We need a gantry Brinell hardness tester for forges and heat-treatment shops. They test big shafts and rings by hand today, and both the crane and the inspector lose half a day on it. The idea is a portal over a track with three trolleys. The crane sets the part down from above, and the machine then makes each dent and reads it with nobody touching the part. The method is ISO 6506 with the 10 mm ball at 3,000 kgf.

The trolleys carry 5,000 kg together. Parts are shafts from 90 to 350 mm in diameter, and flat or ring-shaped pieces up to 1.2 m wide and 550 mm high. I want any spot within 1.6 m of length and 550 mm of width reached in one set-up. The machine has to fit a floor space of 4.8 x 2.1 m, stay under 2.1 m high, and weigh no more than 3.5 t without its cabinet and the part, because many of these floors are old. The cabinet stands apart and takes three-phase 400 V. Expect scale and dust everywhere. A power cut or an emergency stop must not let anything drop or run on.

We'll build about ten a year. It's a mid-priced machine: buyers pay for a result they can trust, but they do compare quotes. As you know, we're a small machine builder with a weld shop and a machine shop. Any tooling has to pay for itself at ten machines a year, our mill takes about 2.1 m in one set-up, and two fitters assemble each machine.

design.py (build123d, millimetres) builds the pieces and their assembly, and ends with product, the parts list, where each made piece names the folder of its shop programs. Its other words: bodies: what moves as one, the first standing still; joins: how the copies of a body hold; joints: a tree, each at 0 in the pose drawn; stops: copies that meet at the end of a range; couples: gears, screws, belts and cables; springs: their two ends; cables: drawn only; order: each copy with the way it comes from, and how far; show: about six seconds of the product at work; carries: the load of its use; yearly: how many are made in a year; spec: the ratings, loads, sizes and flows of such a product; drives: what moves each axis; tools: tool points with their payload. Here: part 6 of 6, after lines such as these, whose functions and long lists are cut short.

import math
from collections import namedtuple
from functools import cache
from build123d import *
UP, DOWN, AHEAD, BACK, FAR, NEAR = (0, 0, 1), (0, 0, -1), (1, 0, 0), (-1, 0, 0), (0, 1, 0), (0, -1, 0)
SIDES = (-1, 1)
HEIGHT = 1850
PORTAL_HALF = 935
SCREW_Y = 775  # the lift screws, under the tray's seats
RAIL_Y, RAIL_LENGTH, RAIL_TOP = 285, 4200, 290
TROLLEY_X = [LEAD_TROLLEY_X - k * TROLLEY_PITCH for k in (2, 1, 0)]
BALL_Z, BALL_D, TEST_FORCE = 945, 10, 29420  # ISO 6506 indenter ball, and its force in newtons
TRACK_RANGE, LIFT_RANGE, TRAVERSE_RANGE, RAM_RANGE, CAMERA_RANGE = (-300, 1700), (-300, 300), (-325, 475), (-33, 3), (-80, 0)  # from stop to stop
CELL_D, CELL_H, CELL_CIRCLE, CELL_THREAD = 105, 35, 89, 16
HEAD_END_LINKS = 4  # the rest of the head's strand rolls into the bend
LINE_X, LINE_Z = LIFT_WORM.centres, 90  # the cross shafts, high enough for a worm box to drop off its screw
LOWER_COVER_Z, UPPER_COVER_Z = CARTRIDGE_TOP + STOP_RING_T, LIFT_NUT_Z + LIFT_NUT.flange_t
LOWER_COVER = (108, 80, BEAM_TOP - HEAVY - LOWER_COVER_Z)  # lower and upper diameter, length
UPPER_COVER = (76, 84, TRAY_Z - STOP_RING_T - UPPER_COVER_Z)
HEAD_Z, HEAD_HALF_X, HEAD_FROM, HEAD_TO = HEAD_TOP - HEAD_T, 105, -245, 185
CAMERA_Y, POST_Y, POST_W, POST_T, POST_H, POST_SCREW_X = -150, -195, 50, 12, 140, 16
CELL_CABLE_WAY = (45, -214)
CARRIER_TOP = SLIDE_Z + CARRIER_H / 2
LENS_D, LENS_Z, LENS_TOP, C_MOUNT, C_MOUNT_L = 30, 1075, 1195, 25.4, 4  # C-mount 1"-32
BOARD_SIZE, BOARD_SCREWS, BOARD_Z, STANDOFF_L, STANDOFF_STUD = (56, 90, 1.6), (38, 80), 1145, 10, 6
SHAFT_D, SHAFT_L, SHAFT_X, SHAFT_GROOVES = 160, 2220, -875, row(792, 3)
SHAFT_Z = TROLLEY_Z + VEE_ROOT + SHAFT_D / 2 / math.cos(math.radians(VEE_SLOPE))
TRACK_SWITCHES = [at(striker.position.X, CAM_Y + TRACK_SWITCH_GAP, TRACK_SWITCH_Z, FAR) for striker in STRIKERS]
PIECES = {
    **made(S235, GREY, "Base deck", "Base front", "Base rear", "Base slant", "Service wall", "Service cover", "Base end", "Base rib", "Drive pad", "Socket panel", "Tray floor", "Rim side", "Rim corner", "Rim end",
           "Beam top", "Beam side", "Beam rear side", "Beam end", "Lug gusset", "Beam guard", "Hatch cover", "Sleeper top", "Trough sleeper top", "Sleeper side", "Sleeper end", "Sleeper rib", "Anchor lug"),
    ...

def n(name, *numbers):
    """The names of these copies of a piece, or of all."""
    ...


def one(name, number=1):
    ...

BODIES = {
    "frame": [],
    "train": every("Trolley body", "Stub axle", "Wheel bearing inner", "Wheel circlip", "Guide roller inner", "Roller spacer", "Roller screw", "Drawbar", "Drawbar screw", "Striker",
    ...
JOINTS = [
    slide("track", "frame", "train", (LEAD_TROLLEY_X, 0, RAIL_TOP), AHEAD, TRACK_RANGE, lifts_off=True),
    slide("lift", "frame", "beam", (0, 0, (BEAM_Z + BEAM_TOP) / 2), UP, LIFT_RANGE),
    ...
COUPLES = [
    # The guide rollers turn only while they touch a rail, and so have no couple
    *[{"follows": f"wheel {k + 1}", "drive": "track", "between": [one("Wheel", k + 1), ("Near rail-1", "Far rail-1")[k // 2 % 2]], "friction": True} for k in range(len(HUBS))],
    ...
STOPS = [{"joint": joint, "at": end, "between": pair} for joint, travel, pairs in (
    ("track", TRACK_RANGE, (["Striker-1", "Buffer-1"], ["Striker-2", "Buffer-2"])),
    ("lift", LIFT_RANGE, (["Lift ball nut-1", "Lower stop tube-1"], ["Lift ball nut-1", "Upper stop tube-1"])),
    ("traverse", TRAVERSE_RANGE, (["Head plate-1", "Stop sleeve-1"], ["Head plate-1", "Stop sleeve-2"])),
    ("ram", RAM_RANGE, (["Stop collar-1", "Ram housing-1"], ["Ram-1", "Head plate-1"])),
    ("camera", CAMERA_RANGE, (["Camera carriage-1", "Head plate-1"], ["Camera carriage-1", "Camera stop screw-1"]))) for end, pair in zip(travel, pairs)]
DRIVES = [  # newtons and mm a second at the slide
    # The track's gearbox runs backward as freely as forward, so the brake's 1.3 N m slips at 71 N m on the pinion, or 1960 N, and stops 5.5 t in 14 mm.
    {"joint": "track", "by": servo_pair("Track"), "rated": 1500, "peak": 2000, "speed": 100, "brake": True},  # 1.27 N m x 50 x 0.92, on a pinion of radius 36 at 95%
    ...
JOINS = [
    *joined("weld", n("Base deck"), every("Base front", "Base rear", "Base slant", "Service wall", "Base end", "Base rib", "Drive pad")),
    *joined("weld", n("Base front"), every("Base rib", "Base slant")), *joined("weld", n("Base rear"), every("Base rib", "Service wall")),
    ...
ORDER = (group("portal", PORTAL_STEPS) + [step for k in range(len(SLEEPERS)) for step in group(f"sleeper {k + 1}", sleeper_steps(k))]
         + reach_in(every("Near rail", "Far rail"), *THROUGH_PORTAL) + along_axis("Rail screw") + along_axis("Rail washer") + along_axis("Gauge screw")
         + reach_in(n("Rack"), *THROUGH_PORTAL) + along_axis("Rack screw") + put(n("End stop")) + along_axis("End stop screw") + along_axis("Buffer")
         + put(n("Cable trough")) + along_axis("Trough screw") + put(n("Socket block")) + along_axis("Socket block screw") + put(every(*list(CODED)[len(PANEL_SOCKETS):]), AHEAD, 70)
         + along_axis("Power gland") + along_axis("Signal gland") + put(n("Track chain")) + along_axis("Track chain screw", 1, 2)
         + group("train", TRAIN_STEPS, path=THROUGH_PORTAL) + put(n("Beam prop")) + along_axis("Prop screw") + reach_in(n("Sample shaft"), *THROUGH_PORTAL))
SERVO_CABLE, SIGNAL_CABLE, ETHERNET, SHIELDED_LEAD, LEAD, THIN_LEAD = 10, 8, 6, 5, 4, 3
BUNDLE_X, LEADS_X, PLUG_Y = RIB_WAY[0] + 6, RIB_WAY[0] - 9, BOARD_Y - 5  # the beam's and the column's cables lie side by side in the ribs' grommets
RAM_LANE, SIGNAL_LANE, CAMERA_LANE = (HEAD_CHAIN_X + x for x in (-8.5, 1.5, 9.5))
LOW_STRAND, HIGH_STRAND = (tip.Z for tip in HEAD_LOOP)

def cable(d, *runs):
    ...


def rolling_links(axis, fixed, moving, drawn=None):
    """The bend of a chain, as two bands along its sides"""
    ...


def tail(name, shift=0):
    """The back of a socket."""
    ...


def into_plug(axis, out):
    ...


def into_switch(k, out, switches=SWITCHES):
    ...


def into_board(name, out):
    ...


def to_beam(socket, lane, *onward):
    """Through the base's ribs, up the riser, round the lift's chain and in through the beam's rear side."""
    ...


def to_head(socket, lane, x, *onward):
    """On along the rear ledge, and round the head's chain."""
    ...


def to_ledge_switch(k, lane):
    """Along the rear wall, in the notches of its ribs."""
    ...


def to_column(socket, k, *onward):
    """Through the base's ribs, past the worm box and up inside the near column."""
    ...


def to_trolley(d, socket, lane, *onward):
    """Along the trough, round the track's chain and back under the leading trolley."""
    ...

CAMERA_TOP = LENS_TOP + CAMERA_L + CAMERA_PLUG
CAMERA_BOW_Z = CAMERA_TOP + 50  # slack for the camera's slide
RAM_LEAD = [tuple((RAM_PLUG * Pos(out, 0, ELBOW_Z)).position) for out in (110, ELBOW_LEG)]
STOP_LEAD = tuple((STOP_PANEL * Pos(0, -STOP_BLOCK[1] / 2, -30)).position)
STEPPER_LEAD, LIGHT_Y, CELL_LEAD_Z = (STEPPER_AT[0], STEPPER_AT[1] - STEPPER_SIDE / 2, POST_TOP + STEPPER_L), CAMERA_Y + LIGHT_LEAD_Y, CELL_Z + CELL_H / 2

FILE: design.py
CABLES = [
    cable(SERVO_CABLE, ("frame", tail("Lift"), (240, *tail("Lift")[1:]), (150, tail("Lift")[1], 48), (100, -130, 48), (0, -130, 48), (-60, -130, LINE_Z), *into_plug("Lift", 44))),
    cable(SERVO_CABLE, *to_beam(tail("Traverse"), 8, 100, *into_plug("Traverse", 42))),
    cable(SERVO_CABLE, *to_head(tail("Ram"), 20, RAM_LANE, (RAM_LANE, 0, HIGH_STRAND), (RAM_LANE, 0, RAM_LEAD[0][2]), (RAM_LANE, 70, RAM_LEAD[0][2]), *RAM_LEAD)),
    cable(SIGNAL_CABLE, *to_head(tail("Head"), -3.5, SIGNAL_LANE, (SIGNAL_LANE, PLUG_Y, HIGH_STRAND), *into_board("trunk", 24))),
    cable(ETHERNET, *to_head(tail("Camera"), -12, CAMERA_LANE, (CAMERA_LANE, -90, HIGH_STRAND), (70, -130, CAMERA_BOW_Z), (50, -140, CAMERA_BOW_Z)),
          ("camera", (25, CAMERA_Y, CAMERA_BOW_Z), (0, CAMERA_Y, CAMERA_BOW_Z), (0, CAMERA_Y, CAMERA_TOP))),
    to_ledge_switch(3, -18.5),
    to_ledge_switch(4, -23.5),
    cable(LEAD, to_column(tail("Lift limit", -2), -1, (105.5, -850, 400), *into_switch(1, 44))),
    cable(LEAD, to_column(tail("Lift limit", 2), 0, (105.5, -858, 400), *into_switch(2, 52))),
    cable(SHIELDED_LEAD, to_column(tail("Stop"), 1, (STOP_LEAD[0], -840, 400), (STOP_LEAD[0], -840, 1000), (*STOP_LEAD[:2], 1080), STOP_LEAD)),
    to_trolley(SERVO_CABLE, tail("Track"), -10, 22, *into_plug("Track", 40)),
    to_trolley(LEAD, tail("Track limit", -2.2), 8, 36, (36, 60, 255), *into_switch(1, 55, TRACK_SWITCHES)),
    to_trolley(LEAD, tail("Track limit", 2.2), 14, TRACK_SWITCHES[1].position.X, *into_switch(2, 55, TRACK_SWITCHES)),
    *rolling_links("Track", "frame", "train"), *rolling_links("Lift", "frame", "beam"), *rolling_links("Head", "beam", "head", HEAD_END_LINKS),
    cable(LEAD, ("head", STEPPER_LEAD, (STEPPER_LEAD[0], PLUG_Y, STEPPER_LEAD[2]), *into_board("stepper", STEPPER_LEAD[2] - BOARD_Z - BOARD_SIZE[1] / 2))),
    cable(LEAD, ("head", *into_switch(5, 26)[::-1], *into_board("home", 80))),
    cable(THIN_LEAD, ("camera", (0, LIGHT_Y, LENS_Z), (0, LIGHT_Y, CARRIER_TOP + 14), (20, LIGHT_Y - 12, CARRIER_TOP + 14), (34, -200, CARRIER_TOP + 14)),
          ("head", (44, PLUG_Y + 9, BOARD_Z + 20), *into_board("light", 16))),
    cable(SHIELDED_LEAD, ("ram", (0, -CELL_D / 2, CELL_LEAD_Z), (0, -85, CELL_LEAD_Z), (CELL_CABLE_WAY[0], -115, CELL_LEAD_Z), (CELL_CABLE_WAY[0], -190, CELL_LEAD_Z)),
          ("head", (*CELL_CABLE_WAY, HEAD_Z), *into_board("cell", CELL_CABLE_WAY[0] - BOARD_SIZE[0] / 2))),
]

STAND_OFF = 15  # of the ball over the work, at which the lowered camera is in focus

product = {
    "name": "Gantry Brinell hardness tester with rail trolleys",
    "yearly": 10,
    "pieces": PIECES,
    "bodies": BODIES,
    "joins": JOINS,
    "joints": JOINTS,
    "couples": COUPLES,
    "stops": STOPS,
    "drives": DRIVES,
    "springs": [{"copy": one(name, k + 1), "from": [low, [0, s * SCREW_Y, z]], "to": [high, [0, s * SCREW_Y, z + cover[2]]]} for k, s in enumerate(SIDES)
                for name, low, high, z, cover in (("Lower screw cover", "frame", "beam", LOWER_COVER_Z, LOWER_COVER), ("Upper screw cover", "beam", "frame", UPPER_COVER_Z, UPPER_COVER))],
    "tools": [{"on": "Indenter ball-1", "at": [0, 0, BALL_Z - BALL_D / 2], "payload_kg": 0},
              {"on": "Trolley body-2", "at": [TROLLEY_X[1], 0, SHAFT_Z], "payload_kg": 5000}],
    "carries": [{"on": n("Trolley body"), "newtons": 49000}],
    "cables": CABLES,
    "order": ORDER,
    "show": [
        {"move": {"track": 800, "lift": 120, "traverse": -200}, "seconds": 1.6},
        {"move": {"lift": SHAFT_Z + SHAFT_D / 2 + STAND_OFF - (BALL_Z - BALL_D / 2), "traverse": 0}, "seconds": 1.2},
        {"move": {"ram": -STAND_OFF}, "seconds": 0.6},
        {"move": {"ram": 0}, "seconds": 0.4},
        {"move": {"traverse": -CAMERA_Y}, "seconds": 0.5},
        {"move": {"camera": CAMERA_RANGE[0]}, "seconds": 0.6},
        {"move": {"camera": 0}, "seconds": 0.4},
        {"move": {"track": 0, "lift": 0, "traverse": 0}, "seconds": 1.4},
    ],
    "spec": {"size": [RAIL_LENGTH, 2 * PORTAL_HALF, HEIGHT], "grams": 2800000,
             "volts": 400, "watts": 2600, "loads": [{"on": "Indenter ball-1", "newtons": TEST_FORCE, "way": list(UP)}]},
}
